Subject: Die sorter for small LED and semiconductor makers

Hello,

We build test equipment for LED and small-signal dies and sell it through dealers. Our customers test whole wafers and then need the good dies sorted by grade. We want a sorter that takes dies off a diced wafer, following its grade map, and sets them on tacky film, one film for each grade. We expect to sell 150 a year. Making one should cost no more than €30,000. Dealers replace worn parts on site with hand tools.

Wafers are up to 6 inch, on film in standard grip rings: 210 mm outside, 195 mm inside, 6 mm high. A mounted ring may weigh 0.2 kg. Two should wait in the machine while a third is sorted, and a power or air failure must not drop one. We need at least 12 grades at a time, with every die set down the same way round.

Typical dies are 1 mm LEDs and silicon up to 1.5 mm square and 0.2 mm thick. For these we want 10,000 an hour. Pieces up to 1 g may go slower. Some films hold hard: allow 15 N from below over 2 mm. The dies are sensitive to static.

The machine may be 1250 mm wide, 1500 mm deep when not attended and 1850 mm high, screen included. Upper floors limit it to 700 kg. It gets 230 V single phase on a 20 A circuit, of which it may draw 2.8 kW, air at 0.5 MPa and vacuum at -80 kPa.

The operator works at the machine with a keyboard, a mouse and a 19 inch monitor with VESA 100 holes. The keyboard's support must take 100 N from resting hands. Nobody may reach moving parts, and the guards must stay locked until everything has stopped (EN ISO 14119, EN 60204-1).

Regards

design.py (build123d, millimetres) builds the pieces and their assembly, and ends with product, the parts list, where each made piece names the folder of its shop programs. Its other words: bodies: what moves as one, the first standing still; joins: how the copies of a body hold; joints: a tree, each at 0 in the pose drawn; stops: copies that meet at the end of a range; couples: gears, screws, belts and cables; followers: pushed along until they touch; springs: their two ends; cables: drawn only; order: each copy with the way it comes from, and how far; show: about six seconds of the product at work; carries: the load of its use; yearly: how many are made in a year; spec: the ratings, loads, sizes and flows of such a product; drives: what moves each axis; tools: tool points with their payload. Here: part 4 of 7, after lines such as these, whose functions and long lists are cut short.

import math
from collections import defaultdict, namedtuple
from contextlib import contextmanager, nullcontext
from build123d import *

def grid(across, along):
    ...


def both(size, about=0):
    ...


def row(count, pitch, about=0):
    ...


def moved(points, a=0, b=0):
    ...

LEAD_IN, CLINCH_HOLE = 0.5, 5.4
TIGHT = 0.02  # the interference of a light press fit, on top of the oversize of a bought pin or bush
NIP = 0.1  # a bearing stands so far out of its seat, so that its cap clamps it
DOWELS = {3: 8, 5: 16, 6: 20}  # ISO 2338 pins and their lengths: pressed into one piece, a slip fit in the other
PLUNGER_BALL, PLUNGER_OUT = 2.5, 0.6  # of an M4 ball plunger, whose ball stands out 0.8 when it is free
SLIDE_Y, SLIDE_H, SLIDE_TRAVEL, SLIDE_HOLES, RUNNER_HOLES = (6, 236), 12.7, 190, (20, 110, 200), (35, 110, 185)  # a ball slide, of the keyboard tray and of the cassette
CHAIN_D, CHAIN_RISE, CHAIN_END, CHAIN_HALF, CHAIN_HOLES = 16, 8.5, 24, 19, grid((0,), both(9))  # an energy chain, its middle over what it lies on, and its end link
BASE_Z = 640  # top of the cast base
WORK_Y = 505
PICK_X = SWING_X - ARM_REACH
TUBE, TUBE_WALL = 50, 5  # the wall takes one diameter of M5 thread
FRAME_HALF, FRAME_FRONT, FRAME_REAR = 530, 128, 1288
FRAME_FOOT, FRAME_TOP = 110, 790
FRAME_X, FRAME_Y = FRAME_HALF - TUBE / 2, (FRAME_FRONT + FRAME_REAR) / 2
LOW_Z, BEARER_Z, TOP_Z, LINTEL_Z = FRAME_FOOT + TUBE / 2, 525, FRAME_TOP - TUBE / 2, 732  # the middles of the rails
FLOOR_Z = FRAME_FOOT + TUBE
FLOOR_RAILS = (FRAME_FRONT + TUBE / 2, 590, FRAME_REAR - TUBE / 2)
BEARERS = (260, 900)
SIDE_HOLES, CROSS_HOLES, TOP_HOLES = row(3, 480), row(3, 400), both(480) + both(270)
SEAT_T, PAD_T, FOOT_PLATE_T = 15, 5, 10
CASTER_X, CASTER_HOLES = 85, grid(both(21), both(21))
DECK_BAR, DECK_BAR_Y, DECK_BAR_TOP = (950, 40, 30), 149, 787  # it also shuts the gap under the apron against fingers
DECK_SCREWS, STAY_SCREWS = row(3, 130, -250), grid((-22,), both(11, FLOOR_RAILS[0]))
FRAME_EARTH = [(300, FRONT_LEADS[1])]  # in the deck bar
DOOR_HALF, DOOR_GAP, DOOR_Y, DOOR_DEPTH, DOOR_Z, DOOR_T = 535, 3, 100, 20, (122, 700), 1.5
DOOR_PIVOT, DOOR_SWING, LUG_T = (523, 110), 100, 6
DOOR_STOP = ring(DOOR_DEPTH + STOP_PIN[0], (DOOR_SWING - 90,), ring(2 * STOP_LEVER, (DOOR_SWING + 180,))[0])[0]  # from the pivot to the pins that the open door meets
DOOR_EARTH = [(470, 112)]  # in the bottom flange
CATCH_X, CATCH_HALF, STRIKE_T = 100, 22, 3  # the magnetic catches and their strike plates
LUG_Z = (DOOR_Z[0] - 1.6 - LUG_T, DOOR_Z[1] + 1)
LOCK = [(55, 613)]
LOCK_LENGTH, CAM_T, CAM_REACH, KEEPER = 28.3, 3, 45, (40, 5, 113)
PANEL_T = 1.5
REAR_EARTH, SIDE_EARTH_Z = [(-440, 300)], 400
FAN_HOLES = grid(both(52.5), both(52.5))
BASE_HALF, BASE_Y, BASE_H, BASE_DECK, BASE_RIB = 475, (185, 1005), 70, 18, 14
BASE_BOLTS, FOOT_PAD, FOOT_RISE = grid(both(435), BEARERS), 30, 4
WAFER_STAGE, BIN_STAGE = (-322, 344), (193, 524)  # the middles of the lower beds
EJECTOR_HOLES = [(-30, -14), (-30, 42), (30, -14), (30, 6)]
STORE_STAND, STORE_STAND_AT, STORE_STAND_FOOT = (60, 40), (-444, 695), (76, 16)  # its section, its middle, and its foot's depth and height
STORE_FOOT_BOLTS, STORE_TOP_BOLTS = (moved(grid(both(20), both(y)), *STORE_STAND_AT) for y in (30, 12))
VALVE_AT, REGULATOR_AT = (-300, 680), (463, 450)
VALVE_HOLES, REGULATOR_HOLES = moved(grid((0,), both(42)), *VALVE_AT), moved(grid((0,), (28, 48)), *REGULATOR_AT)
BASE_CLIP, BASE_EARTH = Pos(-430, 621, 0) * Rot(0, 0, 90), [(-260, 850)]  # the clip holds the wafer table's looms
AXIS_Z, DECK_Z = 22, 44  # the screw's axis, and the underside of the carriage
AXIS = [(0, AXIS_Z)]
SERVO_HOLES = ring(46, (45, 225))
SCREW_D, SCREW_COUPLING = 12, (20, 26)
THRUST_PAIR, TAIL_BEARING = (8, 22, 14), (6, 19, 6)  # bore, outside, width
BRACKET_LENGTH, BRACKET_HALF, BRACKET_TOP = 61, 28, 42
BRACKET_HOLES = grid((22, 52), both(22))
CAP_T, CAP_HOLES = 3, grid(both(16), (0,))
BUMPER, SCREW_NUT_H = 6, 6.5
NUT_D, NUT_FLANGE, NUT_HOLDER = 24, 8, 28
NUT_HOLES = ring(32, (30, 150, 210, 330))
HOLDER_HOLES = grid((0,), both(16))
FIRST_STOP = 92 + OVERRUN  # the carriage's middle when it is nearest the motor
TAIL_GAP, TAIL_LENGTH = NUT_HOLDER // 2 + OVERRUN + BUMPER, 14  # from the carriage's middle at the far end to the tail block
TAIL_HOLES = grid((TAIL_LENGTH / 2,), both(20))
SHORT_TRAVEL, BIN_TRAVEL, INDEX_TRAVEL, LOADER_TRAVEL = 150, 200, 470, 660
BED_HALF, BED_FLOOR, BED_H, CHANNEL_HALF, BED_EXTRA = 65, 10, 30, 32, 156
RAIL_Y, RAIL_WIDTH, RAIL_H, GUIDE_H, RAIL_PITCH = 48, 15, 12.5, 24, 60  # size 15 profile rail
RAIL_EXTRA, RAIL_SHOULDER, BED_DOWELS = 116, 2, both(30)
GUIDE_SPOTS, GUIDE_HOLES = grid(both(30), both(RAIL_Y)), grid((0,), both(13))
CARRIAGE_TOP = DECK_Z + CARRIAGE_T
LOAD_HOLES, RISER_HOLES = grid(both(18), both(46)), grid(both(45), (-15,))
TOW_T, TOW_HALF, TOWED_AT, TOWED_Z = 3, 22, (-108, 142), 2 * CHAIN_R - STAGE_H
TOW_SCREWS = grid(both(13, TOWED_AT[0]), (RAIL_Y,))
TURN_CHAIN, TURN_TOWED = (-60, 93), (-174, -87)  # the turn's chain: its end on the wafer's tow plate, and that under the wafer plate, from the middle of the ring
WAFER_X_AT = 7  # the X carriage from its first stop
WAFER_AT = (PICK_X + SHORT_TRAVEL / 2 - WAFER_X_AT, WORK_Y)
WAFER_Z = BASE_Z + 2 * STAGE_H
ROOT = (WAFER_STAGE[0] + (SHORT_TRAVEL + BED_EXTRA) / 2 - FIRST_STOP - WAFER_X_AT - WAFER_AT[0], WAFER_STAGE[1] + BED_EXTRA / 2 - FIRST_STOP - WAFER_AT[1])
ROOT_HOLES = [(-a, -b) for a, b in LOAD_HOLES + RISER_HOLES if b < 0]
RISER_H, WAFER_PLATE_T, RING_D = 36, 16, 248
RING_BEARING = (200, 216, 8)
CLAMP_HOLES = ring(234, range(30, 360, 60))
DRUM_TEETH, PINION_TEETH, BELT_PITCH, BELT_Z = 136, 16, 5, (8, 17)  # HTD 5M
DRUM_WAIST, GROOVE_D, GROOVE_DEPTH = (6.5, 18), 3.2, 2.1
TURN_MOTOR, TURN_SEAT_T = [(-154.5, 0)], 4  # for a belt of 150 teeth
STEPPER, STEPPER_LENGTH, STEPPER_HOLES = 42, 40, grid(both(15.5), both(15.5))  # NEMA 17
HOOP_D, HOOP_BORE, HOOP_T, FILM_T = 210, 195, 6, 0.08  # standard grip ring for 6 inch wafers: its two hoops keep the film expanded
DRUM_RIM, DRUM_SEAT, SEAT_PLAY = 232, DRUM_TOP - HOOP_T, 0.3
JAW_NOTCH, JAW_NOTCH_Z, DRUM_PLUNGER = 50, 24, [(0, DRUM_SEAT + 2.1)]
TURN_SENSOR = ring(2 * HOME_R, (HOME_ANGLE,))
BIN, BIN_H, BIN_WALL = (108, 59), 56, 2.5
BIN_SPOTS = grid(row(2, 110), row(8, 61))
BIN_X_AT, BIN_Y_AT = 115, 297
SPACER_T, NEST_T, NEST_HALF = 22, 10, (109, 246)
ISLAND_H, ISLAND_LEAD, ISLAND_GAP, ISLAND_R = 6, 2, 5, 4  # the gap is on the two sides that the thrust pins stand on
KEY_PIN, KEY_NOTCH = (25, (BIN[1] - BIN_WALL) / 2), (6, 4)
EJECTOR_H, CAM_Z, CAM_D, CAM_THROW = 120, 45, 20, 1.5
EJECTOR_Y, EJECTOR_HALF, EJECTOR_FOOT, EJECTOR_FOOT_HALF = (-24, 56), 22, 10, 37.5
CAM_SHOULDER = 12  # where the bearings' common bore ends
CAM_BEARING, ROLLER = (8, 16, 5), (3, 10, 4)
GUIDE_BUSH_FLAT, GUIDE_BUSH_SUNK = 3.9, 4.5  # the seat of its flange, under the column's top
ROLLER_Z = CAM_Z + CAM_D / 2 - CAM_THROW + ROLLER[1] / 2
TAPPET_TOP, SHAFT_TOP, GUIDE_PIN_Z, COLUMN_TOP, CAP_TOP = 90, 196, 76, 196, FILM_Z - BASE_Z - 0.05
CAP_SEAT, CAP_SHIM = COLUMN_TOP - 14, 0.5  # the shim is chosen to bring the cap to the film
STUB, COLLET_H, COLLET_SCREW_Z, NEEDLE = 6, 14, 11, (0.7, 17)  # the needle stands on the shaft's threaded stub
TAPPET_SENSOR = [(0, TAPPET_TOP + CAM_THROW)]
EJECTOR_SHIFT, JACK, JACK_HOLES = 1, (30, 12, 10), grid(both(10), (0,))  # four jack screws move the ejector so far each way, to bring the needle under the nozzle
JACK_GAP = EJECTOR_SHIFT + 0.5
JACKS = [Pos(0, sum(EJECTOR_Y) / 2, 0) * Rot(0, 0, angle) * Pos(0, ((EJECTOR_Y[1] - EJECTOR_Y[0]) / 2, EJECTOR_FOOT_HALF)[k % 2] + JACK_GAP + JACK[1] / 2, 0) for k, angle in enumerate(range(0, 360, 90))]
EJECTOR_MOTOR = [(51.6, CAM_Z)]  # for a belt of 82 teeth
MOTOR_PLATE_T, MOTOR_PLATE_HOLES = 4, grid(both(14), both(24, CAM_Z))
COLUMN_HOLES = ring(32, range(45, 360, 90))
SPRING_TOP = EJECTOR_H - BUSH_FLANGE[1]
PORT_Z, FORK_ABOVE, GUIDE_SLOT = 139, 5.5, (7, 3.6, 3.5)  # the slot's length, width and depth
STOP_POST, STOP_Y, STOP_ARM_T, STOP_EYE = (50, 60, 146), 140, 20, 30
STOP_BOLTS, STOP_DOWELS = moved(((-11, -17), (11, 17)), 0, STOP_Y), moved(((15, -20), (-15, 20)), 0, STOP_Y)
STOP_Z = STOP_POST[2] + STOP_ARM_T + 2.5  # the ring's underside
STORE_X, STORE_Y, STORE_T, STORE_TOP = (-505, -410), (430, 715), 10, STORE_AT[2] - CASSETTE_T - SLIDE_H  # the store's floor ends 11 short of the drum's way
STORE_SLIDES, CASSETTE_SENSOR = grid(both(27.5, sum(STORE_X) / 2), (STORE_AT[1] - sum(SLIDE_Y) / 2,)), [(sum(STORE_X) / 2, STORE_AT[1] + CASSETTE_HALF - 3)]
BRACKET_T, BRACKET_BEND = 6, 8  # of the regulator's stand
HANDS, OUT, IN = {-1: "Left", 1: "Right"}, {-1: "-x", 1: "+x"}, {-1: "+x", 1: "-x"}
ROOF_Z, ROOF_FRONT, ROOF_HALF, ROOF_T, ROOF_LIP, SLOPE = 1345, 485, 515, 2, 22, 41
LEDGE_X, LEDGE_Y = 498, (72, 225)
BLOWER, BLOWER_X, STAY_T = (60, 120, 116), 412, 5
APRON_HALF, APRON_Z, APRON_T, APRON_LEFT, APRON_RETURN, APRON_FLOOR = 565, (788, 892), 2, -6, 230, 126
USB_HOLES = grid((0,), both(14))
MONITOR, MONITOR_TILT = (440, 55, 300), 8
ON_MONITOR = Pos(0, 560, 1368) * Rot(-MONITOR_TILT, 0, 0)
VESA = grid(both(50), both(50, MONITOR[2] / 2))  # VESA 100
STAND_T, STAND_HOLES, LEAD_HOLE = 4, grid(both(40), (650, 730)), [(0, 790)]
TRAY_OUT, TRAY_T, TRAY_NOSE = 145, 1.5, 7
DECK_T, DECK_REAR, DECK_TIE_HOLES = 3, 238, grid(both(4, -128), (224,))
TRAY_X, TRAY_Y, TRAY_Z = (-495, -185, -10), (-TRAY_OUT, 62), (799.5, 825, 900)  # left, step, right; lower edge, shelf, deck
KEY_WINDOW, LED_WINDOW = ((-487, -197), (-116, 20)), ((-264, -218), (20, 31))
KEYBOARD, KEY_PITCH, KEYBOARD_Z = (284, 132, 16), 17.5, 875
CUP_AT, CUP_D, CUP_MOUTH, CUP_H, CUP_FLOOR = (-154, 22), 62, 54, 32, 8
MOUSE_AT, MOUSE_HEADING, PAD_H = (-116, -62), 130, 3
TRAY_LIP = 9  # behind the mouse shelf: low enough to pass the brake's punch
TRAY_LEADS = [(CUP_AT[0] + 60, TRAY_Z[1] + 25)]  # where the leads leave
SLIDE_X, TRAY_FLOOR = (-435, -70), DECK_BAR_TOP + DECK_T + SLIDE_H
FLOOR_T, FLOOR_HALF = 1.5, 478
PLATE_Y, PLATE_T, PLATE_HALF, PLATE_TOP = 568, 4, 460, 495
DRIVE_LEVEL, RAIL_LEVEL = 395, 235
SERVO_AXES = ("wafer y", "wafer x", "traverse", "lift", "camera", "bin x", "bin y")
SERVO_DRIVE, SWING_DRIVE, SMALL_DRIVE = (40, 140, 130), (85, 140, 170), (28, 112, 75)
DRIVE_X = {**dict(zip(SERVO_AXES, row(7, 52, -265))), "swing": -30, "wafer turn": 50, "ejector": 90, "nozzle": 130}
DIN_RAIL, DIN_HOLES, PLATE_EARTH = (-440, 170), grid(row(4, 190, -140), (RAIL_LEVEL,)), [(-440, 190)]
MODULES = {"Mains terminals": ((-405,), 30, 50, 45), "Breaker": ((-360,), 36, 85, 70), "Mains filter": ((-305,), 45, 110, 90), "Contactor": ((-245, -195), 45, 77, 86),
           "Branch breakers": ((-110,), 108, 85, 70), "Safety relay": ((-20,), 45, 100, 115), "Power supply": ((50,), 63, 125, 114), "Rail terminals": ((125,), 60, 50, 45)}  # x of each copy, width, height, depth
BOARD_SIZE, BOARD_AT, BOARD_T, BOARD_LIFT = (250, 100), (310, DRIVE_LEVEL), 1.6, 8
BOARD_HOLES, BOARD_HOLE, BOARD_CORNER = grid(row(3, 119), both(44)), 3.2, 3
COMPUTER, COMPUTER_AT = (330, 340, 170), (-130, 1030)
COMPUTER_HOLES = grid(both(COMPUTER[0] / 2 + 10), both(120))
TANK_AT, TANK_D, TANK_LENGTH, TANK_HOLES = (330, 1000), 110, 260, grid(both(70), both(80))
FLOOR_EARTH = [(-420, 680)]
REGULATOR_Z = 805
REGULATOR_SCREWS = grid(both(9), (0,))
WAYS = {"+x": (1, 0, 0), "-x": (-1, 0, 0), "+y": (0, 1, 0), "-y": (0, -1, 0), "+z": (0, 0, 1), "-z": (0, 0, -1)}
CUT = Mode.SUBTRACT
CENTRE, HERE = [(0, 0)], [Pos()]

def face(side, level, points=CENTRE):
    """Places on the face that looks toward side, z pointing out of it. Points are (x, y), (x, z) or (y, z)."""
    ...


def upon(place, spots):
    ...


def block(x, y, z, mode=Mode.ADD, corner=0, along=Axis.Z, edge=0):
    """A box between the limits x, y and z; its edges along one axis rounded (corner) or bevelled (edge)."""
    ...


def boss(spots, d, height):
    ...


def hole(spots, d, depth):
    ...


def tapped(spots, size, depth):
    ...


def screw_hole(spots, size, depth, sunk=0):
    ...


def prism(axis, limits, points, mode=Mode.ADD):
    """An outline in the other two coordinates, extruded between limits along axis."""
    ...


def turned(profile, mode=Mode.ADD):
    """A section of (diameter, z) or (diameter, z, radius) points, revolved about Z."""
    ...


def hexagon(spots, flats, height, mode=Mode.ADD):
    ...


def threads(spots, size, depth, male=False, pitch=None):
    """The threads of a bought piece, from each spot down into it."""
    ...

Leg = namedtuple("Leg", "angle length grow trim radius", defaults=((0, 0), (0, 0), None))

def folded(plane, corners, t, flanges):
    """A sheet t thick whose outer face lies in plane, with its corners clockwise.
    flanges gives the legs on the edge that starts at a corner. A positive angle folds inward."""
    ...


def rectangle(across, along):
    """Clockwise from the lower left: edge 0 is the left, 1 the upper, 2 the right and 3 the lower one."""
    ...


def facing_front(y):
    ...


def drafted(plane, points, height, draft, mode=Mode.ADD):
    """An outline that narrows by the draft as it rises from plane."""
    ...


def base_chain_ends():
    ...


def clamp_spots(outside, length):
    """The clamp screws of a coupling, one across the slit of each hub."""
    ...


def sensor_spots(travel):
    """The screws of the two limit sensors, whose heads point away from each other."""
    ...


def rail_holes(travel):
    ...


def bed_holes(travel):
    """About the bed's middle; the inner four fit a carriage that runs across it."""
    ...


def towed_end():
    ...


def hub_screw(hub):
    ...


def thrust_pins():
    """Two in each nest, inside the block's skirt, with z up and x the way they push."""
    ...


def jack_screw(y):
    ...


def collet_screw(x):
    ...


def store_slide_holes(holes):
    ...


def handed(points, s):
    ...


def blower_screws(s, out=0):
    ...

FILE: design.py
def make_blower_case():
    x, y, z = (size / 2 for size in BLOWER)
    with BuildPart() as case:
        block(both(x), both(y), both(z), corner=6, along=Axis.X)
        block(both(0.4), both(y), both(z), CUT)  # the seam between its two shells
        block(both(0.4), both(y - 0.6), both(z - 0.6), corner=5.4, along=Axis.X)
        block(both(x - 4), both(y - 7), (5 - z, z), CUT)
        with BuildSketch(Plane.YZ):
            Circle(48)
            Circle(12, mode=CUT)
            with PolarLocations(0, 4):
                Rectangle(100, 2, rotation=45, mode=CUT)
                Rectangle(100, 2, mode=CUT)
        extrude(amount=x, both=True, mode=CUT)
        tapped(blower_screws(1) + blower_screws(-1), 4, 6)
    return case.part


def make_blower_core():
    x, y, z = (size / 2 for size in BLOWER)
    with BuildPart() as core:
        block(both(x - 4), both(y - 7), (5 - z, z - 1))
    return core.part


def screen_limits(room=0):
    return both(MONITOR[0] / 2 - 16 - room), (22 + room, MONITOR[2] - 17 - room)


def make_monitor():
    width, depth, height = MONITOR
    with BuildPart() as monitor:
        block(both(width / 2), (0, 26), (0, height), corner=7, along=Axis.Y)
        drafted(Plane((0, 26, 0), x_dir=(1, 0, 0), z_dir=(0, 1, 0)), [(*p, 25) for p in rectangle(both(width / 2 - 25), (25 - height, -25))], depth - 26, 30)
        block(both(60), (2, 18), (-13, 0), corner=3, along=Axis.Y)
        for x in row(5, 17):  # menu keys
            block(both(6, x), (0.5, 2), (-10, -4))
        block(screen_limits()[0], (0, 6), screen_limits()[1], CUT)
        tapped(face("+y", depth, VESA), 4, 8)
    return monitor.part


def make_screen():
    with BuildPart() as screen:
        block(screen_limits(1.5)[0], (3, 6), screen_limits(1.5)[1])
    return screen.part


def make_monitor_stand():
    """Stands behind the monitor"""
    back = ON_MONITOR * Pos(0, MONITOR[1], 0)
    foot = (ROOF_Z - back.position.Z) / math.cos(math.radians(MONITOR_TILT))
    with BuildPart() as stand:
        folded(Plane(back * Rot(90, 0, 0)), [(-62, foot), (-62, 215, 8), (62, 215, 8), (62, foot)], STAND_T, {3: [(90 + MONITOR_TILT, 135)]})
        screw_hole(upon(back, face("-y", 0, VESA)), 4, STAND_T)
        screw_hole(face("-z", ROOF_Z, STAND_HOLES), 4, STAND_T)
    return stand.part


# ---------------------------------------------------------------- the keyboard tray
def make_deck():
    top, right = DECK_BAR_TOP + DECK_T, APRON_LEFT - 1
    with BuildPart() as deck:
        folded(Plane.XY.offset(top), [(1 - LEDGE_X, 2), (1 - LEDGE_X, APRON_FLOOR), (-456, APRON_FLOOR), (-456, DECK_REAR), (right, DECK_REAR), (right, 2)], DECK_T, {3: [(90, 16)]})
        screw_hole(face("+z", top, grid(DECK_SCREWS, (FLOOR_RAILS[0],)) + STAY_SCREWS), 5, DECK_T)
        hole(face("+z", top, deck_nuts()), CLINCH_HOLE, DECK_T)
        hole(face("+z", top, DECK_TIE_HOLES), 4, DECK_T)
    return deck.part


def deck_nuts():
    return grid(SLIDE_X, SLIDE_HOLES)


def slide_member(section, holes):
    with BuildPart() as member:
        prism("y", SLIDE_Y, section + [(-x, z) for x, z in reversed(section)])
        screw_hole(face("+z", SLIDE_H, grid((0,), holes)), 4, SLIDE_H)
    return member.part


def runner_holes():
    return moved(grid(SLIDE_X, RUNNER_HOLES), 0, -TRAY_OUT)


def make_tray_floor():
    floor = TRAY_FLOOR + TRAY_T
    with BuildPart() as plate:
        block((TRAY_X[0] + TRAY_T, TRAY_X[2] - TRAY_T), (TRAY_Y[0] + TRAY_T, TRAY_Y[1] - TRAY_T), (TRAY_FLOOR, floor))
        hole(face("+z", floor, runner_holes()), CLINCH_HOLE, TRAY_T)
    return plate.part


def close_nose(x, top, low):
    """Carries a side flange forward into the round front edge."""
    front, back, under = TRAY_Y[0] + TRAY_T + 0.3, TRAY_Y[0] + TRAY_T + TRAY_NOSE + 1, top - 2 * TRAY_T - 0.5
    prism("x", x, [(front, low), (front, under, 5), (back, under), (back, low)])


def make_tray_shell():
    (left, step, right), (front, rear), (low, shelf, top) = TRAY_X, TRAY_Y, TRAY_Z
    ear_x, ear_y = CUP_AT[0] + CUP_D / 2, CUP_AT[1] - CUP_D / 2
    deck = [(left, front), (left, rear), (right, rear), (right, rear - 18), (ear_x, rear - 18), (ear_x, ear_y, CUP_D / 2), (step, ear_y), (step, front)]
    with BuildPart() as shell:
        folded(Plane.XY.offset(top), deck, TRAY_T, {0: [(90, top - low)], 1: [(90, top - TRAY_FLOOR)], 3: [(90, TRAY_LIP)], 6: [(90, top - shelf)], 7: [Leg(90, top - low, radius=TRAY_NOSE)]})
        close_nose((left, left + TRAY_T), top, low)
        close_nose((step - TRAY_T, step), top, shelf)
        for window in (KEY_WINDOW, LED_WINDOW):
            block(*window, (top - TRAY_T, top), CUT)
        hole(face("+z", top, [CUP_AT]), CUP_MOUTH, TRAY_T)
        hole(face("+y", rear, TRAY_LEADS), 20, TRAY_T)
    return shell.part


def make_mouse_shelf():
    (_, step, right), (front, rear), (low, top, _) = TRAY_X, TRAY_Y, TRAY_Z
    with BuildPart() as shelf:
        folded(Plane.XY.offset(top), rectangle((step - TRAY_T, right), (front, rear - TRAY_T)), TRAY_T, {2: [(90, top - low)], 3: [Leg(90, top - low, radius=TRAY_NOSE)]})
        close_nose((right - TRAY_T, right), top, low)
    return shelf.part


def make_keyboard_bed():
    """Under the keyboard"""
    with BuildPart() as rest:
        folded(Plane.XY.offset(KEYBOARD_Z), rectangle(both(KEYBOARD[0] / 2 - 8, sum(KEY_WINDOW[0]) / 2), (-100, 12)), TRAY_T, {k: [(90, KEYBOARD_Z - TRAY_FLOOR - TRAY_T)] for k in (1, 3)})
    return rest.part


def make_mouse_pad():
    (_, step, right), (front, rear) = TRAY_X, TRAY_Y
    with BuildPart() as pad:
        prism("z", (0, PAD_H), [(*p, 3) for p in rectangle((step + 1, right - 4), (front + 9, rear - 8))])
    return pad.part


def make_joystick_cup():
    with BuildPart() as cup:
        turned([(16, 0), (CUP_D - 4, 0, 4), (CUP_D - 4, CUP_H), (CUP_MOUTH, CUP_H), (30, CUP_FLOOR), (16, CUP_FLOOR)])
    return cup.part


def make_joystick():
    with BuildPart() as stick:
        turned([(0, -9), (16, -9), (16, 0), (22, 0), (22, 2), (12, 5), (7, 6), (7, 9), (15, 10), (15, 20, 3), (0, 20)])
    return stick.part


def key_rows():
    """From the front: each row's middle, its depth, and its keys' widths in pitches."""
    widths = ([1] * 5 + [5] + [1] * 6, [2.25] + [1] * 10 + [1.75, 1, 1], [1.75] + [1] * 11 + [2.25, 1], [1.5] + [1] * 12 + [1.5, 1], [1] * 13 + [2, 1])
    return [(-54 + 20 * k, 18.5, keys) for k, keys in enumerate(widths)] + [(46, 13, [16 / 18] * 18)]


def make_keyboard():
    width, depth, height = KEYBOARD
    with BuildPart() as board:
        block(both(width / 2), both(depth / 2), (0, height), corner=3)
        block((80, 122), (depth / 2 - 9, depth / 2 - 1), (height, height + 5))  # the lamps
        with BuildSketch(Plane.XY.offset(height)):
            for y, deep, keys in key_rows():
                for k, key in enumerate(keys):
                    with Locations(((sum(keys[:k]) + key / 2 - 8) * KEY_PITCH, y)):
                        Rectangle(key * KEY_PITCH - 1, deep)
        extrude(amount=8, taper=14)
    return board.part


def make_mouse():
    """Its nose points along x."""
    with BuildPart() as mouse:
        for z, length, width, shift in ((0, 110, 56, 0), (7, 116, 63, 0), (17, 110, 61, -2), (27, 86, 50, -7), (33, 50, 31, -11), (35, 16, 10, -13)):
            with BuildSketch(Plane.XY.offset(z)):
                with Locations((shift, 0)):
                    Ellipse(length / 2, width / 2)
        loft()
        block((24, 44), both(4), (12, 40), CUT)
        block((12, 60), both(0.3), (14, 40), CUT)  # the seams of its two buttons
        block(both(0.3, 12), both(35), (17, 40), CUT)
    return mouse.part


def make_mouse_wheel():
    with BuildPart() as wheel:
        boss(face("+y", -4, [(34, 21.5)]), 19, 8)
    return wheel.part


# ---------------------------------------------------------------- the controls
BUTTON_THREAD = threads(HERE, 22, 16, male=True, pitch=1.5)


def button_stem(bezel, height):
    turned([(0, -18), (22, -18), (22, 0), (bezel, 0), (bezel, height), (0, height)])


def make_stop_collar():
    with BuildPart() as collar:
        turned([(0, -18), (22, -18), (22, 0), (54, 0), (60, 20), (56, 20), (50, 3), (0, 3)])
    return collar.part


def make_stop_mushroom():
    with BuildPart() as mushroom:
        turned([(0, 3), (22, 3), (22, 14), (40, 15), (40, 25, 4), (0, 27)])
    return mushroom.part


def make_twin_button():
    with BuildPart() as button:
        button_stem(26, 1)
        block(both(16), both(28), (0, 10), corner=2)
        block(both(14), both(26), (9, 10), CUT, corner=1)
        block(both(13), both(6), (9, 10.5), corner=1)  # the lamp
    return button.part


def button_cap(y):
    with BuildPart() as cap:
        block(both(13), both(9, y), (9, 10.5), corner=1)
        boss(face("+z", 10.5, [(0, y)]), 16, 2)
    return cap.part


def contact_block(width, height, depth):
    with BuildPart() as contacts:
        block(both(width / 2), both(height / 2), (0, depth), corner=4)
        hole(face("-z", 0), 22, 18)
    return contacts.part


def panel_insert(bore):
    with BuildPart() as insert:
        turned([(0, -18), (8, -18), (8, 0), (12, 0), (12, 2), (9, 5, 1), (0, 5)])
        if bore:
            hole(face("+z", 5), bore, 15)
    return insert.part


def make_usb_socket():
    with BuildPart() as socket:
        block(both(6), both(19), (-8, 0), corner=5)
        block(both(5), both(9), (-26, 0))
        block(both(2.6), both(6.3), (-9, 0), CUT)
        tapped(face("+z", 0, USB_HOLES), 3, 6)
    return socket.part


# ---------------------------------------------------------------- electrics and air
def floor_nuts():
    return moved(COMPUTER_HOLES, *COMPUTER_AT) + moved(TANK_HOLES, *TANK_AT)


def make_cabinet_floor():
    top = FLOOR_Z + FLOOR_T
    with BuildPart() as floor:
        block(both(FLOOR_HALF), (FRAME_FRONT + 4, FRAME_REAR - 4), (FLOOR_Z, top), corner=5)
        screw_hole(face("+z", top, grid(CROSS_HOLES, FLOOR_RAILS)), 5, FLOOR_T)
        hole(face("+z", top, floor_nuts()), CLINCH_HOLE, FLOOR_T)
        hole(face("+z", top, FLOOR_EARTH), 4, FLOOR_T)
    return floor.part


def make_earth_lug():
    with BuildPart() as lug:
        boss(HERE, 8.5, 0.8)
        block(both(2.2), (0, 10), (0, 0.8))
        boss(face("+y", 8, [(0, 2.5)]), 5, 8)
        hole(face("+z", 0.8), 4.3, 0.8)
    return lug.part


def drive_size(name):
    return SERVO_DRIVE if name in SERVO_AXES else SWING_DRIVE if name == "swing" else SMALL_DRIVE


def drive_screws(name):
    return grid((DRIVE_X[name],), both(drive_size(name)[1] / 2 + 7, DRIVE_LEVEL))


def make_mounting_plate():
    low = FLOOR_Z + FLOOR_T
    with BuildPart() as plate:
        folded(facing_front(PLATE_Y), rectangle(both(PLATE_HALF), (low, PLATE_TOP)), PLATE_T, {0: [(90, 25)], 2: [(90, 25)], 3: [(90, 40)]})
        tapped(face("-y", PLATE_Y, DIN_HOLES + PLATE_EARTH + [p for name in DRIVE_X for p in drive_screws(name)]), 4, PLATE_T)
        hole(face("-y", PLATE_Y, moved(BOARD_HOLES, *BOARD_AT)), 4.2, PLATE_T)
        screw_hole(face("-z", low, grid(CROSS_HOLES, (FLOOR_RAILS[1],))), 5, PLATE_T)
    return plate.part


def drive_case(size):
    """Plugs on its face, from the top: motor, encoder, bus, supply; a servo drive has its safety plug in the middle."""
    width, height, depth = size
    with BuildPart() as case:
        block(both(width / 2), both(height / 2 + 13), (0, 3), corner=3)
        block(both(width / 2), both(height / 2), (0, depth))
        for y in row(4, height / 4):
            block(both(6), both(10, y), (depth, depth + 8))
        if size != SMALL_DRIVE:
            block(both(6), both(4), (depth, depth + 8))
        screw_hole(face("+z", 3, grid((0,), both(height / 2 + 7))), 4, 3)
    return case.part


def make_mounting_rail():
    half = [(13.5, 0), (13.5, 6.5), (17.5, 6.5), (17.5, 7.5), (12.5, 7.5), (12.5, 1)]
    with BuildPart() as rail:
        prism("x", DIN_RAIL, half + [(-y, z) for y, z in reversed(half)])
        screw_hole(face("+z", 1, moved(DIN_HOLES, 0, -RAIL_LEVEL)), 4, 1)
    return rail.part


def rail_module(name):
    """Its spring clip hooks behind the rail's brims; it has a row of terminals at the top and one at the bottom."""
    _, width, height, depth = MODULES[name]
    with BuildPart() as module:
        block(both(width / 2), both(height / 2), (4, depth - 12))
        block(both(width / 2), both(height / 2 - 12), (4, depth))
        block(both(width / 2), both(16), (0, 7.5), CUT)
        block(both(width / 2), both(17.5), (6.5, 7.5), CUT)
    return module.part


def make_interface_board():
    with BuildPart() as board:
        block(both(BOARD_SIZE[0] / 2), both(BOARD_SIZE[1] / 2), (0, BOARD_T), corner=BOARD_CORNER)
        hole(face("+z", BOARD_T, BOARD_HOLES), BOARD_HOLE, BOARD_T)
    return board.part


def make_computer():
    width, depth, height = COMPUTER
    with BuildPart() as computer:
        block(both(width / 2 + 18), both(depth / 2 - 30), (0, 3), corner=4)
        block(both(width / 2), both(depth / 2), (0, height), corner=3, along=Axis.Y)
        for x in row(10, 28):
            block(both(8, x), (-depth / 2 - 6, 0), (110, 140))
        screw_hole(face("+z", 3, COMPUTER_HOLES), 4, 3)
    return computer.part


def make_vacuum_tank():
    with BuildPart() as tank:
        with Locations(Pos(0, 0, TANK_D / 2 + 14) * Rot(90, 0, 0)):
            Cylinder(TANK_D / 2, TANK_LENGTH)
        fillet(tank.edges().filter_by(GeomType.CIRCLE), 30)
        for y in both(80):
            block(both(80), both(10, y), (0, 3))
            block(both(25), both(10, y), (0, 25))
        boss(face("+y", -TANK_LENGTH / 2 - 14, [(0, TANK_D / 2 + 14)]), 14, TANK_LENGTH + 28)
        screw_hole(face("+z", 3, TANK_HOLES), 4, 3)
    return tank.part


def make_valve_block():
    """The valves of jaw and ejector cap; between them, vacuum and air pass straight on to the head."""
    with BuildPart() as valves:
        block(both(27), both(50), (0, 18), corner=2)
        for y in both(20):
            block((-27, 20), both(8, y), (18, 46), corner=1.5)
            boss(face("+x", 20, [(y, 30)]), 9, 10)
        boss(face("+z", 18, grid(both(10), (0,))), 9, 10)
        boss(face("-x", -27, grid(both(22), (9,))), 11, 10)
        screw_hole(face("+z", 18, moved(VALVE_HOLES, -VALVE_AT[0], -VALVE_AT[1])), 5, 18)
    return valves.part


def make_regulator_stand():
    x, y = REGULATOR_AT
    with BuildPart() as stand:
        folded(facing_front(y), rectangle(both(15, x), (BASE_Z, REGULATOR_Z + 12)), BRACKET_T, {3: [Leg(90, 58, radius=BRACKET_BEND)]})
        screw_hole(face("-z", BASE_Z, REGULATOR_HOLES), 5, BRACKET_T)
        screw_hole(face("-y", y, moved(REGULATOR_SCREWS, x, REGULATOR_Z)), 4, BRACKET_T)
    return stand.part


def make_regulator():
    with BuildPart() as regulator:
        block(both(15), (-30, 0), (-18, 22), corner=2)
        block(both(10), (-30, -29.3), (-4, 18), CUT)  # the pressure switch's display
        boss([Pos(0, -15, -58)], 22, 40)
        tapped(face("+y", 0, REGULATOR_SCREWS), 4, 8)
    return regulator.part


def make_regulator_knob():
    with BuildPart() as knob:
        block(both(16), (-31, -1), (22, 34), corner=5)
    return knob.part


def make_fan():
    with BuildPart() as fan:
        block(both(60), both(60), (0, 25), corner=7)
        with BuildSketch():
            Circle(57)
            Circle(22, mode=CUT)
            with PolarLocations(40, 7):
                Rectangle(40, 22, mode=CUT)
        extrude(amount=25, mode=CUT)
        tapped(face("-z", 0, FAN_HOLES), 4, 8)
    return fan.part


def make_isolator_handle():
    with BuildPart() as handle:
        button_stem(56, 12)
        block(both(7), both(26), (12, 32), corner=6)
    return handle.part


def bulkhead(thread, flats, bore):
    with BuildPart() as union:
        turned([(bore, -14), (thread, -14), (thread, 0), (thread + 2, 0), (thread + 2, 16), (thread - 3, 22), (bore, 22)])
        hexagon(HERE, flats, 5)
        hole(face("+z", 5), bore, 5)
    return union.part


# ---------------------------------------------------------------- putting it together
places, bodies, order = defaultdict(list), {"frame": []}, []
joins, joints, couples, drives, followers, springs, stops, cables = [], [], [], [], [], [], [], []
open_steps, axes, earths = [order], {}, {}


def copies(shape, spots):
    return [shape.moved(spot) for spot in spots]


def made(folder, kind, **more):
    return {"folder": folder, "material": kind[0], "finish": kind[1], **more}


def bought(name, finish, material, grams, **more):
    return {"bought": name, "finish": finish, "material": material, "grams": grams, **more}


def outward(spot):
    return tuple(Plane(spot).z_dir)


class Site:
    """A place in the machine, with its own axes, where pieces are put on one body, in the order of assembly."""

    def __init__(self, at=Pos(), body="frame"):
        self.at, self.body = at, body

    def on(self, body=None, at=Pos()):
        return Site(self.at * at, body or self.body)

    def point(self, *p):
        return [round(v, 3) for v in (self.at * Pos(*p)).position]

    def way(self, side):
        return [round(v, 6) for v in (self.at * Pos(*WAYS.get(side, side))).position - self.at.position]

    def lay(self, piece, spots=HERE):
        first = len(places[piece]) + 1
        places[piece] += upon(self.at, spots)
        names = [f"{piece}-{first + k}" for k in range(len(spots))]
        bodies.setdefault(self.body, []).extend(names)
        return names

    def step(self, names, side="+z", travel=100, **how):
        open_steps[-1].append({"put": names, **({} if "path" in how else {"from": self.way(side), "travel": travel}), **how})

    def put(self, piece, spots=HERE, side="+z", travel=100, join=None, **how):
        """Copies of piece at spots, brought in from side; join = (how, copy, ...) fastens each of them."""
        names = self.lay(piece, spots)
        self.step(names, side, travel, **how)
        joins.extend([name, other, join[0]] for name in names for other in (join[1:] if join else ()))
        return names[0] if len(names) == 1 else names

    def whole(self, parts, spot=Pos(), side="+z", travel=100):
        """The parts of one bought unit, which all lie on this body."""
        names = [self.lay(piece, [spot])[0] for piece in parts]
        self.step(names, side, travel)
        return names[0]

    def unit(self, fixed, moving, body, spots=HERE, side="+z", travel=100, shift=Pos(), **how):
        """A bought unit: its fixed part on this body, its moving part on the other."""
        names = self.lay(fixed, spots) + self.on(body).lay(moving, [spot * shift for spot in spots])
        self.step(names, side, travel, **how)
        return names

    def screws(self, size, spots, head="Cap", travel=None, **how):
        """Those of the base, the bridge and all that moves are set with medium threadlocker."""
        return self.put(f"{head} screw {size}", spots, outward(spots[0]), travel or int(size.split("x")[1]) + 3, **how)

    def clinch(self, sheet, spots):
        """Self-clinching nuts, pressed into the far face of sheet."""
        return self.put("Clinch nut M4", spots, outward(spots[0]), 5, ("press", sheet))

    def studs(self, sheet, spots):
        """Self-clinching studs, pressed flush into the near face of sheet."""
        return self.put("Clinch stud M4x10", [spot * Rot(180, 0, 0) for spot in spots], outward(spots[0]), 12, ("press", sheet))

    def clips(self, spots, screw="M4x10"):
        self.put("Loom clip", spots, outward(spots[0]), 10)
        self.screws(screw, [spot * Pos(0, 0, 1.9) for spot in spots], "Button")

    def lead_clip(self, spot, screw):
        self.put("Lead clip", [spot], outward(spot), 10)
        self.screws(screw, [spot * Pos(0, 0, 1.5)], "Button")

    def dowels(self, piece, spots, d, proud=None, how="press"):
        """Fast in piece. Half of each stands proud, unless it is given how much."""
        length = DOWELS[d]
        self.put(f"Dowel {d}x{length}", [spot * Pos(0, 0, (proud or length / 2) - length) for spot in spots], outward(spots[0]), length + 3, (how, piece))

    def plunger(self, spot):
        """Screwed in from behind until its mouth is at spot."""
        self.whole(("Plunger", "Plunger ball"), spot, outward(spot), 20)

    def chain_end(self, spot, screw="M4x10", piece="Chain end"):
        self.put(piece, [spot], outward(spot), 20)
        self.screws(screw, upon(spot, face("+z", 2.5, CHAIN_HOLES)), "Button")

    def earth(self, name, spot, sheet=None, t=0):
        """A ring terminal on bare metal: on a stud of its own in that sheet, or else under a screw. Its lead leaves along y."""
        site = earths[name] = self.on(at=spot)
        if sheet:
            site.put("Earth stud", [Pos(0, 0, -t)], "-z", 12, ("press", sheet))
        for piece, z in (("Toothed washer", 0), ("Earth lug", 0.5), ("Nut M4" if sheet else "Button screw M4x8", 1.3)):
            site.put(piece, [Pos(0, 0, z)], travel=12)

    def nuts(self, piece, spots):
        return self.put(piece, spots, outward(spots[0]), 25)

    @contextmanager
    def bench(self, name, side="+z", travel=150, **how):
        """What is put inside this block is built aside first, and then goes in as one."""
        open_steps.append([])
        yield
        steps = open_steps.pop()
        open_steps[-1].append({"group": name, "steps": steps})
        self.step(["@" + name], side, travel, **how)

    def joint(self, name, kind, moves, side, at=(0, 0, 0), **more):
        joints.append({"name": name, "type": kind, "on": self.body, "moves": moves, "at": self.point(*at), "axis": self.way(side), **more})

    def via(self, *points, radius=0):
        """Corners of a cable's way on this body."""
        return [(self.body, Vector(self.point(*p)), radius) for p in points]


ground = Site()


def along_screw(x):
    """A place on the screw's axis with z along it and x across the floor."""
    return face("+x", x, AXIS)


def screw_drive(site, name, kind, travel, at, lead=5, sockets=0):
    """Motor, coupling, bearings, ball screw and limit sensors of the axis name, whose carriage stands at from its first stop."""
    rotor, middle, tail = site.on(name + " screw"), FIRST_STOP + at, FIRST_STOP + travel + TAIL_GAP
    slide = site.on(name, Pos(middle, 0, 0))
    site.put("Limit sensor", [spot * Rot(0, 0, turn) for spot, turn in zip(face("+z", 0, sensor_spots(travel)), (180, 0))], travel=60)
    site.screws("M3x10", face("+z", 4, sensor_spots(travel)))
    with site.bench(name + " drive", travel=70):
        with site.bench(name + " spindle", "+x", 40):
            screw, nut = rotor.lay(kind + " screw", along_screw(0)) + slide.lay(kind + " nut", along_screw(-NUT_HOLDER / 2))
            site.step([screw, nut])
            slide.put("Nut holder", side="+x", travel=travel + 80)
            slide.screws("M4x16", face("-x", -NUT_HOLDER / 2 - NUT_FLANGE, moved(NUT_HOLES, 0, AXIS_Z)))
            with site.bench(name + " cap", "-x", 60):
                cap = site.put("Bearing cap", [along_screw(BRACKET_LENGTH)[0] * Rot(0, 0, 90)])
                site.put("Bumper", along_screw(BRACKET_LENGTH + CAP_T), "+x", 20, ("glue", cap))
            site.unit("Thrust outer ring", "Thrust inner ring", rotor.body, along_screw(BRACKET_LENGTH - THRUST_PAIR[2]), "-x", 50)
            rotor.put("Screw lock nut", along_screw(BRACKET_LENGTH - THRUST_PAIR[2] - SCREW_NUT_H), "-x", 30)
            inner = site.unit("Outer ring 626", "Inner ring 626", rotor.body, along_screw(tail + 3), "+x", 20)[1]
            joins.append([inner, screw, "press"])
        site.put("Drive bracket", side="-x", travel=70)
        site.screws("M3x8", face("+x", BRACKET_LENGTH + CAP_T, [(0, AXIS_Z + v) for v, _ in CAP_HOLES]))
        clutch = rotor.put("Screw coupling", along_screw(13), "-x", 50, ("clamp", screw))
        motor, shaft = site.unit("Servo motor", "Servo shaft", rotor.body, [along_screw(0)[0] * Rot(0, 0, sockets)], "-x", 40)
        joins.append([clutch, shaft, "clamp"])
        rotor.screws("M2.5x8", upon(along_screw(13)[0], clamp_spots(*SCREW_COUPLING)))
        site.screws("M4x12", face("-x", -5, moved(SERVO_HOLES, 0, AXIS_Z)))
    site.screws("M4x40", face("+z", BRACKET_TOP - 9, BRACKET_HOLES))
    with site.bench(name + " tail", "+x", 20):
        end = site.put("Tail block", [Pos(tail, 0, 0)])
        site.put("Bumper", along_screw(tail - BUMPER), "-x", 20, ("glue", end))
    site.screws("M4x35", face("+z", 28, moved(TAIL_HOLES, tail)))
    axes[name] = (site, travel, sockets)
    site.joint(name, "slide", name, "+x", (middle, 0, AXIS_Z), range=[-at, travel - at])
    site.joint(rotor.body, "hinge", rotor.body, "-x", (BRACKET_LENGTH, 0, AXIS_Z))
    couples.append({"follows": rotor.body, "drive": name, "ratio": 360 / lead, "between": [screw, nut], "unit": True})
    force = 2 * math.pi * 0.32 * 0.9 / lead * 1000  # 0.32 N m at an efficiency of 0.9, 3000 rpm
    drives.append({"joint": name, "by": [motor, shaft], "rated": round(force - 5, -1), "peak": round(3 * force - 15, -1), "speed": 50 * lead})
    return slide


def fit_tow(site, piece):
    site.put(piece, side="-z", travel=30)
    site.screws("M4x10", face("-z", -TOW_T, TOW_SCREWS), "Button")
    site.chain_end(towed_end(), "M4x6")
    if piece == "Wafer tow":
        site.chain_end(Pos(*TURN_CHAIN, 0), "M4x6", "Turn chain end")


def stage(site, under, name, kind, travel, at, sockets=0, tow=None):
    """A table axis whose bed stands with its middle on site, over a dowel and a diamond pin in the piece under it. Returns the top of its carriage, and the carriage."""
    site.dowels(under, face("+z", 0, grid(BED_DOWELS[:1], (0,))), 5)
    site.put("Small diamond pin", [spot * Rot(0, 0, 90) for spot in face("+z", -DOWELS[5] / 2, grid(BED_DOWELS[1:], (0,)))], travel=DOWELS[5] + 3, join=("press", under))
    foot, site = site, site.on(at=Pos(-(travel + BED_EXTRA) / 2, 0, BED_FLOOR))
    size, top, middle = "Stage" if kind == "Short" else kind, BED_H - BED_FLOOR, FIRST_STOP + travel / 2
    with site.bench(name + " bed", travel=100) if tow else nullcontext():
        site.put(size + " bed")
        if tow:
            fit_tow(ground.on(foot.body, Pos(foot.at.position)), tow)
    site.screws("M5x12", face("+z", -5.5, moved(bed_holes(travel), (travel + BED_EXTRA) / 2)))
    site.put(size + " rail", [Pos(middle, y, top) for y in both(RAIL_Y)])
    site.screws("M4x16", face("+z", top + RAIL_H - 5.5, moved(grid(rail_holes(travel), both(RAIL_Y)), middle)))
    for x in both(30)[::-1]:
        site.on(name).put("Guide block 15", [Pos(FIRST_STOP + at + x, y, top) for y in both(RAIL_Y)], "-x", at + 115)
    slide = screw_drive(site, name, kind, travel, at, sockets=sockets)
    carriage = slide.put("Carriage", [Pos(0, 0, DECK_Z)])
    slide.screws("M4x12", face("+z", CARRIAGE_TOP - 5, [p for spot in GUIDE_SPOTS for p in moved(GUIDE_HOLES, *spot)]))
    slide.screws("M5x14", face("+z", CARRIAGE_TOP - 6, HOLDER_HOLES))
    return slide.on(at=Pos(0, 0, CARRIAGE_TOP)), carriage


def weld(site, piece, spots, side, *to, travel=60):
    return site.put(piece, spots, side, travel, ("weld", *to))

def build_frame():
    """Two side ladders, then the cross rails; MIG welded, then drilled and tapped, and powder coated as one."""
    front, rear = FLOOR_RAILS[0], FLOOR_RAILS[2]
    legs, rails = {}, {}
    for s in (-1, 1):
        def rail(z):
            return [Pos(s * FRAME_X, FRAME_Y, z) * Rot(0, 0, 90 * s)]
        with ground.bench(f"ladder {s}", (s, 0, 0), 100) if s > 0 else nullcontext():
            for y in (front, rear):
                legs[s, y] = ground.put("Frame leg", [Pos(s * FRAME_X, y, (FRAME_FOOT + FRAME_TOP) / 2) * Rot(0, 90, 0)])
            for piece, z in (("Side rail", LOW_Z), ("Side rail", BEARER_Z), ("Top rail", TOP_Z)):
                rails[s, z] = weld(ground, piece, rail(z), (s, 0, 0), legs[s, front], legs[s, rear])
    cross = {}
    for piece, y, z, turn, side in (("Cross rail", front, LOW_Z, 0, "-y"), ("Cross rail", rear, LOW_Z, 180, "+y"), ("Cross rail", rear, TOP_Z, 180, "+y"), ("Bearer", front, LINTEL_Z, 0, "-y")):
        cross[y, z] = weld(ground, piece, [Pos(0, y, z) * Rot(0, 0, turn)], side, legs[-1, y], legs[1, y])
    weld(ground, "Cross rail", [Pos(0, FLOOR_RAILS[1], LOW_Z)], "+z", rails[-1, LOW_Z], rails[1, LOW_Z])
    for y in BEARERS:
        bearer = weld(ground, "Bearer", [Pos(0, y, BEARER_Z)], "+z", rails[-1, BEARER_Z], rails[1, BEARER_Z])
        weld(ground, "Base seat", face("+z", BEARER_Z + TUBE / 2, [p for p in BASE_BOLTS if p[1] == y]), "+z", bearer)
    weld(ground, "Deck bar", [Pos(0, DECK_BAR_Y, DECK_BAR_TOP)], "+z", cross[front, LINTEL_Z])
    weld(ground, "Lock keeper", [Pos(LOCK[0][0], FRAME_FRONT, LOCK[0][1] + 19)], "-y", cross[front, LINTEL_Z])
    corners = {(s, y): Pos(s * FRAME_X, y, FRAME_FOOT) * Rot(0, 0, 90 + 90 * s) for s, y in legs}
    for (s, y), at in corners.items():
        weld(ground, "Foot plate", [at], "-z", legs[s, y], cross[y, LOW_Z])
    lugs = {(s, z): weld(ground, "Door lug", [Pos(s * DOOR_PIVOT[0], DOOR_PIVOT[1], z + LUG_T * (s < 0)) * Rot(0, 90 - 90 * s, 0)], "-y", legs[s, front]) for s, z in grid((-1, 1), LUG_Z)}
    for at in corners.values():
        site = ground.on(at=at)
        site.put("Caster", [Pos(CASTER_X, 0, -FOOT_PLATE_T)], "-z")
        site.screws("M6x12", face("-z", -FOOT_PLATE_T - 4, moved(CASTER_HOLES, CASTER_X)), travel=75)
        site.put("Nut M16", [Pos(0, 0, -FOOT_PLATE_T - 14.8)], "-z")
        site.put("Levelling foot", [Pos(0, 0, -FRAME_FOOT)], "-z")
    ground.earth("frame", face("+y", DECK_BAR_Y + DECK_BAR[1] / 2, FRAME_EARTH)[0] * Rot(0, 0, -90))
    return lugs


def build_base():
    ground.put("Damping pad", face("+z", BASE_Z - BASE_H - PAD_T, BASE_BOLTS))
    base = ground.put("Base", [Pos(0, 0, BASE_Z)], travel=250)
    ground.screws("M8x70", face("+z", BASE_Z - 16, BASE_BOLTS))  # drawn down only until they touch, so that the pads stay soft
    ground.clips([Pos(0, 0, BASE_Z) * BASE_CLIP])
    for end in base_chain_ends():
        ground.chain_end(Pos(0, 0, BASE_Z) * end)
    ground.earth("base", face("+z", BASE_Z, BASE_EARTH)[0] * Rot(0, 0, -90))
    return base


def build_doors(lugs):
    for s, name, after in ((-1, "left door", {"lock": 90, "right door": DOOR_SWING}), (1, "right door", {"lock": 90})):
        leaf, pivot = ground.on(name), [(s * DOOR_PIVOT[0], DOOR_PIVOT[1])]
        catch = ground.put("Door catch", face("-y", FRAME_FRONT, [(s * CATCH_X, LOW_Z)]), "-y")
        ground.screws("M5x10", face("-y", FRAME_FRONT - 4, [(s * CATCH_X, LOW_Z)]), "Button")
        for z, side, level in zip(LUG_Z, ("+z", "-z"), (LUG_Z[0], LUG_Z[1] + LUG_T)):
            stop = ground.put("Door stop", face(side, level, [(s * (DOOR_PIVOT[0] + DOOR_STOP[0]), DOOR_PIVOT[1] + DOOR_STOP[1])]), side, 30, ("press", lugs[s, z]))
        ground.put("Door washer", face("+z", LUG_Z[0] + LUG_T, pivot))
        with leaf.bench(name, path=[[-s * 3, 0, 0], [0, -60, 0]]):
            panel = leaf.put(name.capitalize())
            strike = weld(leaf, "Strike plate", [Pos(s * CATCH_X, DOOR_Y + DOOR_DEPTH, DOOR_Z[0] + DOOR_T)], "+y", panel)
            leaf.earth(name, face("+z", DOOR_Z[0] + DOOR_T, handed(DOOR_EARTH, s))[0] * Rot(0, 0, 90 * s), panel, DOOR_T)
            if s > 0:
                lock = leaf.on(at=face("-y", DOOR_Y, LOCK)[0])
                plug, barrel = lock.on("lock"), lock.unit("Door lock", "Lock plug", "lock", travel=40)
                lock.nuts("Lock nut", face("-z", -DOOR_T))
        ground.put("Door pivot", face("-z", LUG_Z[0] + LUG_T, pivot), "-z", 25)
        ground.put("Door pivot", face("+z", LUG_Z[1], pivot), "+z", 25)
        for side, z in (("-z", LUG_Z[0]), ("+z", LUG_Z[1] + LUG_T)):
            ground.nuts("Pivot lock nut", face(side, z, pivot))
        # A magnet and the lock hold it shut; open, it is moved by hand
        ground.joint(name, "hinge", name, (0, 0, s), (*pivot[0], DOOR_Z[0]), range=[0, DOOR_SWING], after=after, holds_by="hand")
        stops.extend([{"joint": name, "at": 0, "between": [strike, catch]}, {"joint": name, "at": DOOR_SWING, "between": [panel, stop]}])
    from_inside = [[0, 14, 0], [0, 0, -200], [0, 60, 0], [600, 0, 0]]
    plug.put("Lock cam", [Pos(0, 0, -LOCK_LENGTH)], path=from_inside)
    plug.screws("M4x8", face("-z", -LOCK_LENGTH - CAM_T), "Button", path=from_inside)
    leaf.joint("lock", "hinge", plug.body, "+y", (LOCK[0][0], DOOR_Y, LOCK[0][1]), range=[0, 90], holds_by=barrel)


def build_panels():
    build_rear_panel()
    for s in (-1, 1):
        side = ground.on(at=Pos(s * (FRAME_HALF + PANEL_T), FRAME_Y, 0) * Rot(0, 0, 90 * s))
        with side.bench(f"{HANDS[s]} panel", "-y", 100):
            side.earth(f"{HANDS[s]} panel", face("+y", PANEL_T, [(0, SIDE_EARTH_Z)])[0], side.put("Side panel"), PANEL_T)
        side.screws("M5x8", face("-y", 0, grid(SIDE_HOLES, (LOW_Z, BEARER_Z, TOP_Z))), "Button")


def turned_by_belt(name, rotor, between, belt_copy, by, **ratings):
    couples.append({"follows": rotor, "drive": name, "between": between, "belt": belt_copy})
    drives.append({"joint": name, "by": by, **ratings})


def fit_pulley(site, piece, spot, bore):
    wheel = site.put(piece, [spot], outward(spot), 30)
    site.screws("M3x4", upon(spot, hub_screw(bore + 8)), "Set")
    return wheel


def mounted_wafer(site, spot, name, side="+z", travel=20, **how):
    """A diced wafer on its film, which was expanded when the grip ring was put on. Returns the ring."""
    with site.bench(name, side, travel, **how):
        hoop = site.put("Grip ring", [spot])
        film = site.put("Wafer film", [spot * Pos(0, 0, HOOP_T)], join=("glue", hoop))
        site.put("Wafer", [spot * Pos(0, 0, HOOP_T + FILM_T)], join=("glue", film))
    return hoop


def build_ejector():
    site = ground.on(at=Pos(PICK_X, WORK_Y, BASE_Z))
    cam, needle, rotor = site.on("ejector cam"), site.on("needle"), site.on("ejector rotor")
    front, rear = EJECTOR_Y
    axis, plate = [(0, CAM_Z)], rear + MOTOR_PLATE_T
    for jack in JACKS:
        site.put("Jack block", [jack], travel=30)
        site.screws("M4x14", upon(jack, face("+z", JACK[2] - 4.5, JACK_HOLES)))
    with site.bench("ejector", travel=200):
        body = site.put("Ejector body")
        site.unit("Outer ring 688", "Inner ring 688", cam.body, face("+y", CAM_SHOULDER, axis), "+y", 60)
        site.put("Bearing spacer", face("+y", CAM_SHOULDER + CAM_BEARING[2], axis), "+y", 60)
        site.unit("Outer ring 688", "Inner ring 688", cam.body, face("+y", rear - CAM_BEARING[2], axis), "+y", 30)
        shaft = cam.put("Camshaft", [Pos(0, 0, CAM_Z) * Rot(-90, 0, 0) * Rot(0, 0, 180)], "-y", 120)
        joins.extend([f"Inner ring 688-{k}", shaft, "press"] for k in (1, 2))
        with site.bench("tappet", travel=80):
            tappet = needle.put("Tappet")
            needle.put("Ejector shaft", travel=10)
            roller = needle.lay("Inner ring 623", face("+y", -ROLLER[2] / 2, [(0, ROLLER_Z)])) + site.on("roller").lay("Outer ring 623", face("+y", -ROLLER[2] / 2, [(0, ROLLER_Z)]))
            site.step(roller, "-z", 20)
            needle.put("Roller pin", face("+y", -5, [(0, ROLLER_Z)]), "-y", 20, ("press", tappet, roller[0]))
        site.put("Guide pin", face("+y", front + 1, [(0, GUIDE_PIN_Z)]), "-y", 30, ("press", body))
        site.put("Home sensor", face("+x", -6.5, TAPPET_SENSOR), "-x", 20)
        site.nuts("Sensor nut", face("-x", -EJECTOR_HALF, TAPPET_SENSOR))
        spring = site.put("Ejector spring", [Pos(0, 0, TAPPET_TOP)], travel=130)
        with site.bench("ejector column", travel=100):
            column = site.put("Ejector column")
            site.put("Tappet bush", [Pos(0, 0, EJECTOR_H)], "-z", 25, ("glue", column))
            site.put("Guide bush", face("-z", COLUMN_TOP - GUIDE_BUSH_SUNK), "+z", 25, ("glue", column))
            site.put("Cap shim", [Pos(0, 0, CAP_SEAT)], travel=20)
            site.put("Cap seal", [Pos(0, 0, COLUMN_TOP - 11.5)], travel=20)
        site.screws("M4x14", face("+z", EJECTOR_H + 6, COLUMN_HOLES))
        site.put("Air fitting", face("+y", 10, [(0, PORT_Z)]), "+y", 10)
        collet = needle.on(at=Pos(0, 0, SHAFT_TOP))
        collet.put("Needle collet", travel=15)
        collet.put("Needle", [Pos(0, 0, STUB)], travel=15)
        collet.screws("M2x3", collet_screw(NEEDLE[0] / 2 + 3 - TIGHT), "Set")
        cap = site.put("Ejector cap", travel=45)
        site.put("Film seal", [Pos(0, 0, CAP_TOP)], travel=15, join=("press", cap))
        site.put("Ejector motor plate", [Pos(0, rear, 0)], "+y", 40)
        site.screws("M4x12", face("+y", plate, MOTOR_PLATE_HOLES))
        motor = site.unit("Stepper motor", "Stepper shaft", rotor.body, face("+y", rear, EJECTOR_MOTOR), "-y", 40)
        site.screws("M3x8", face("+y", plate, moved(STEPPER_HOLES, *EJECTOR_MOTOR[0])))
        wheels = [fit_pulley(part, piece, face("+y", plate + 1, at)[0] * Rot(0, 0, -90), bore) for part, piece, at, bore in ((cam, "Cam pulley", axis, 8), (rotor, "Motor pulley", EJECTOR_MOTOR, 5))]
        band = site.put("Ejector belt", face("+y", plate + 8.5, axis), "+y", in_place="wound")
    for jack in JACKS:
        site.screws("M4x16", upon(jack, jack_screw(16 - JACK[1] / 2 - JACK_GAP)), "Set")
    site.put("Washer M5", face("+z", EJECTOR_FOOT, EJECTOR_HOLES), travel=20)
    site.screws("M5x20", face("+z", EJECTOR_FOOT + 1, EJECTOR_HOLES))
    site.joint("ejector", "hinge", cam.body, "+y", (0, 30, CAM_Z), range=[0, 180])
    site.joint(rotor.body, "hinge", rotor.body, "+y", (EJECTOR_MOTOR[0][0], rear, CAM_Z))
    site.joint("needle", "slide", "needle", "+z", (0, 0, EJECTOR_H), range=[0, 2 * CAM_THROW])
    needle.joint("roller", "hinge", "roller", "+y", (0, 0, ROLLER_Z))
    followers.append({"joint": "needle", "between": [roller[1], shaft], "toward": -1})
    springs.append({"copy": spring, "from": ["frame", site.point(0, 0, SPRING_TOP)], "to": ["needle", site.point(0, 0, TAPPET_TOP)]})
    turned_by_belt("ejector", rotor.body, wheels, band, motor, rated=0.6, peak=0.85, speed=6000)


def build_table_stop(base):
    site, height = ground.on(at=Pos(PICK_X, WORK_Y, BASE_Z)), STOP_POST[2]
    site.dowels(base, face("+z", 0, STOP_DOWELS), 6)
    site.dowels(site.put("Stop post", travel=30), face("+z", height, STOP_DOWELS), 6)
    arm = site.put("Stop arm")
    site.screws("M10x170", face("+z", height + STOP_ARM_T - 10.5, STOP_BOLTS))
    site.put("Stop ring", [Pos(0, 0, STOP_Z)], travel=70, join=("glue", arm))


def build_wafer_table(base):
    """Every die of a wafer comes over the ejector. The table works within a circle of 75 about it; the stop ring ends its way 2 beyond that, powered or pushed by hand.
    The turn sets the rows straight."""
    lower, carriage = stage(ground.on(at=Pos(*WAFER_STAGE, BASE_Z) * Rot(0, 0, -90)), base, "wafer y", "Short", SHORT_TRAVEL, SHORT_TRAVEL / 2)
    next(joint for joint in joints if joint["name"] == "wafer y")["after"] = {"wafer x": WAFER_AT[0] - PICK_X}
    upper, _ = stage(lower.on(at=Rot(0, 0, -90)), carriage, "wafer x", "Short", SHORT_TRAVEL, WAFER_X_AT, 180, "Wafer tow")
    upper.put("Wafer riser", [Rot(0, 0, 180)])
    site = ground.on("wafer x", Pos(*WAFER_AT, WAFER_Z + RISER_H + WAFER_PLATE_T))
    drum, rotor = site.on("wafer turn", Pos(0, 0, NIP)), site.on("turn rotor")
    with site.bench("wafer holder", travel=80):
        site.put("Wafer plate")
        site.chain_end(face("-z", -WAFER_PLATE_T, [TURN_TOWED])[0], piece="Turn chain end")
        inner = site.unit("Ring bearing outer", "Ring bearing inner", drum.body, [Pos(0, 0, NIP - RING_BEARING[2])], travel=20)[1]
        site.put("Clamp ring", [Pos(0, 0, NIP)])
        site.screws("M3x8", face("+z", NIP + 2, CLAMP_HOLES), "Button")
        site.put("Home sensor", face("+z", NIP + DRUM_WAIST[1] - 1, TURN_SENSOR), "-z", 40)
        site.nuts("Sensor nut", face("+z", NIP + 2, TURN_SENSOR))
        wheel = drum.put("Wafer drum", join=("glue", inner))  # with retaining compound
        drum.plunger(face("+y", HOOP_D / 2 + PLUNGER_OUT, DRUM_PLUNGER)[0])
        motor = site.unit("Stepper motor", "Stepper shaft", rotor.body, [face("+z", -TURN_SEAT_T, TURN_MOTOR)[0] * Rot(0, 0, -90)], "-z", 50)
        site.screws("M3x8", face("+z", 0, moved(STEPPER_HOLES, *TURN_MOTOR[0])))
        pinion = fit_pulley(rotor, "Turn pulley", face("+z", BELT_Z[0] - 7.5, TURN_MOTOR)[0] * Rot(0, 0, 180), 5)
        band = site.put("Turn belt", [Pos(0, 0, BELT_Z[0]) * Rot(0, 0, 180)], in_place="wound")
    site.screws("M5x55", face("+z", -7, moved(ROOT_HOLES, *ROOT)))
    joins.append([mounted_wafer(drum, Pos(0, 0, DRUM_SEAT), "wafer on the table"), wheel, "rests"])
    site.joint("wafer turn", "hinge", drum.body, "+z", range=[-180, 180])
    site.joint(rotor.body, "hinge", rotor.body, "+z", (*TURN_MOTOR[0], 0))
    turned_by_belt("wafer turn", rotor.body, [wheel, pinion], band, motor, rated=2.5, peak=3.6, speed=180)


def build_bin_table(base):
    lower, carriage = stage(ground.on(at=Pos(*BIN_STAGE, BASE_Z) * Rot(0, 0, -90)), base, "bin y", "Index", INDEX_TRAVEL, BIN_Y_AT, sockets=180)
    site, _ = stage(lower.on(at=Rot(0, 0, 90)), carriage, "bin x", "Bin", BIN_TRAVEL, BIN_X_AT, tow="Bin tow")
    site.put("Table spacer")
    site = site.on(at=Pos(0, 0, SPACER_T))
    with site.bench("nests", travel=100):
        nest = site.put("Nest plate")
        site.put("Thrust pin", thrust_pins(), travel=15, join=("glue", nest))
        site.dowels(nest, face("+z", NEST_T, moved(BIN_SPOTS, *KEY_PIN)), 3, KEY_NOTCH[1] - 0.5)
    site.screws("M5x40", face("+z", NEST_T + ISLAND_H - 8, LOAD_HOLES))
    for spot in face("+z", NEST_T, BIN_SPOTS[:-1]):
        carrier = site.put("Bin block", [spot], travel=70, join=("rests", nest))
        site.put("Bin film", [spot * Pos(0, 0, BIN_H - 0.1)], travel=10, join=("glue", carrier))


def build_store():
    ground.put("Store stand", travel=30)
    ground.screws("M5x25", face("+z", BASE_Z + STORE_STAND_FOOT[1], STORE_FOOT_BOLTS))
    with ground.bench("store floor", travel=40):
        ground.put("Store floor")
        ground.put("Home sensor", face("+z", STORE_TOP + SLIDE_H - 1, CASSETTE_SENSOR), "-z", 40)
        ground.nuts("Sensor nut", face("+z", STORE_TOP, CASSETTE_SENSOR))
        ground.nuts("Sensor nut", face("-z", STORE_TOP - STORE_T, CASSETTE_SENSOR))
    ground.screws("M5x14", face("+z", STORE_TOP - 5.5, STORE_TOP_BOLTS))
    ground.put("Slide track", face("+z", STORE_TOP, STORE_SLIDES), travel=30)
    ground.screws("M4x10", face("+z", STORE_TOP + 1.5, store_slide_holes(SLIDE_HOLES)), "Button")
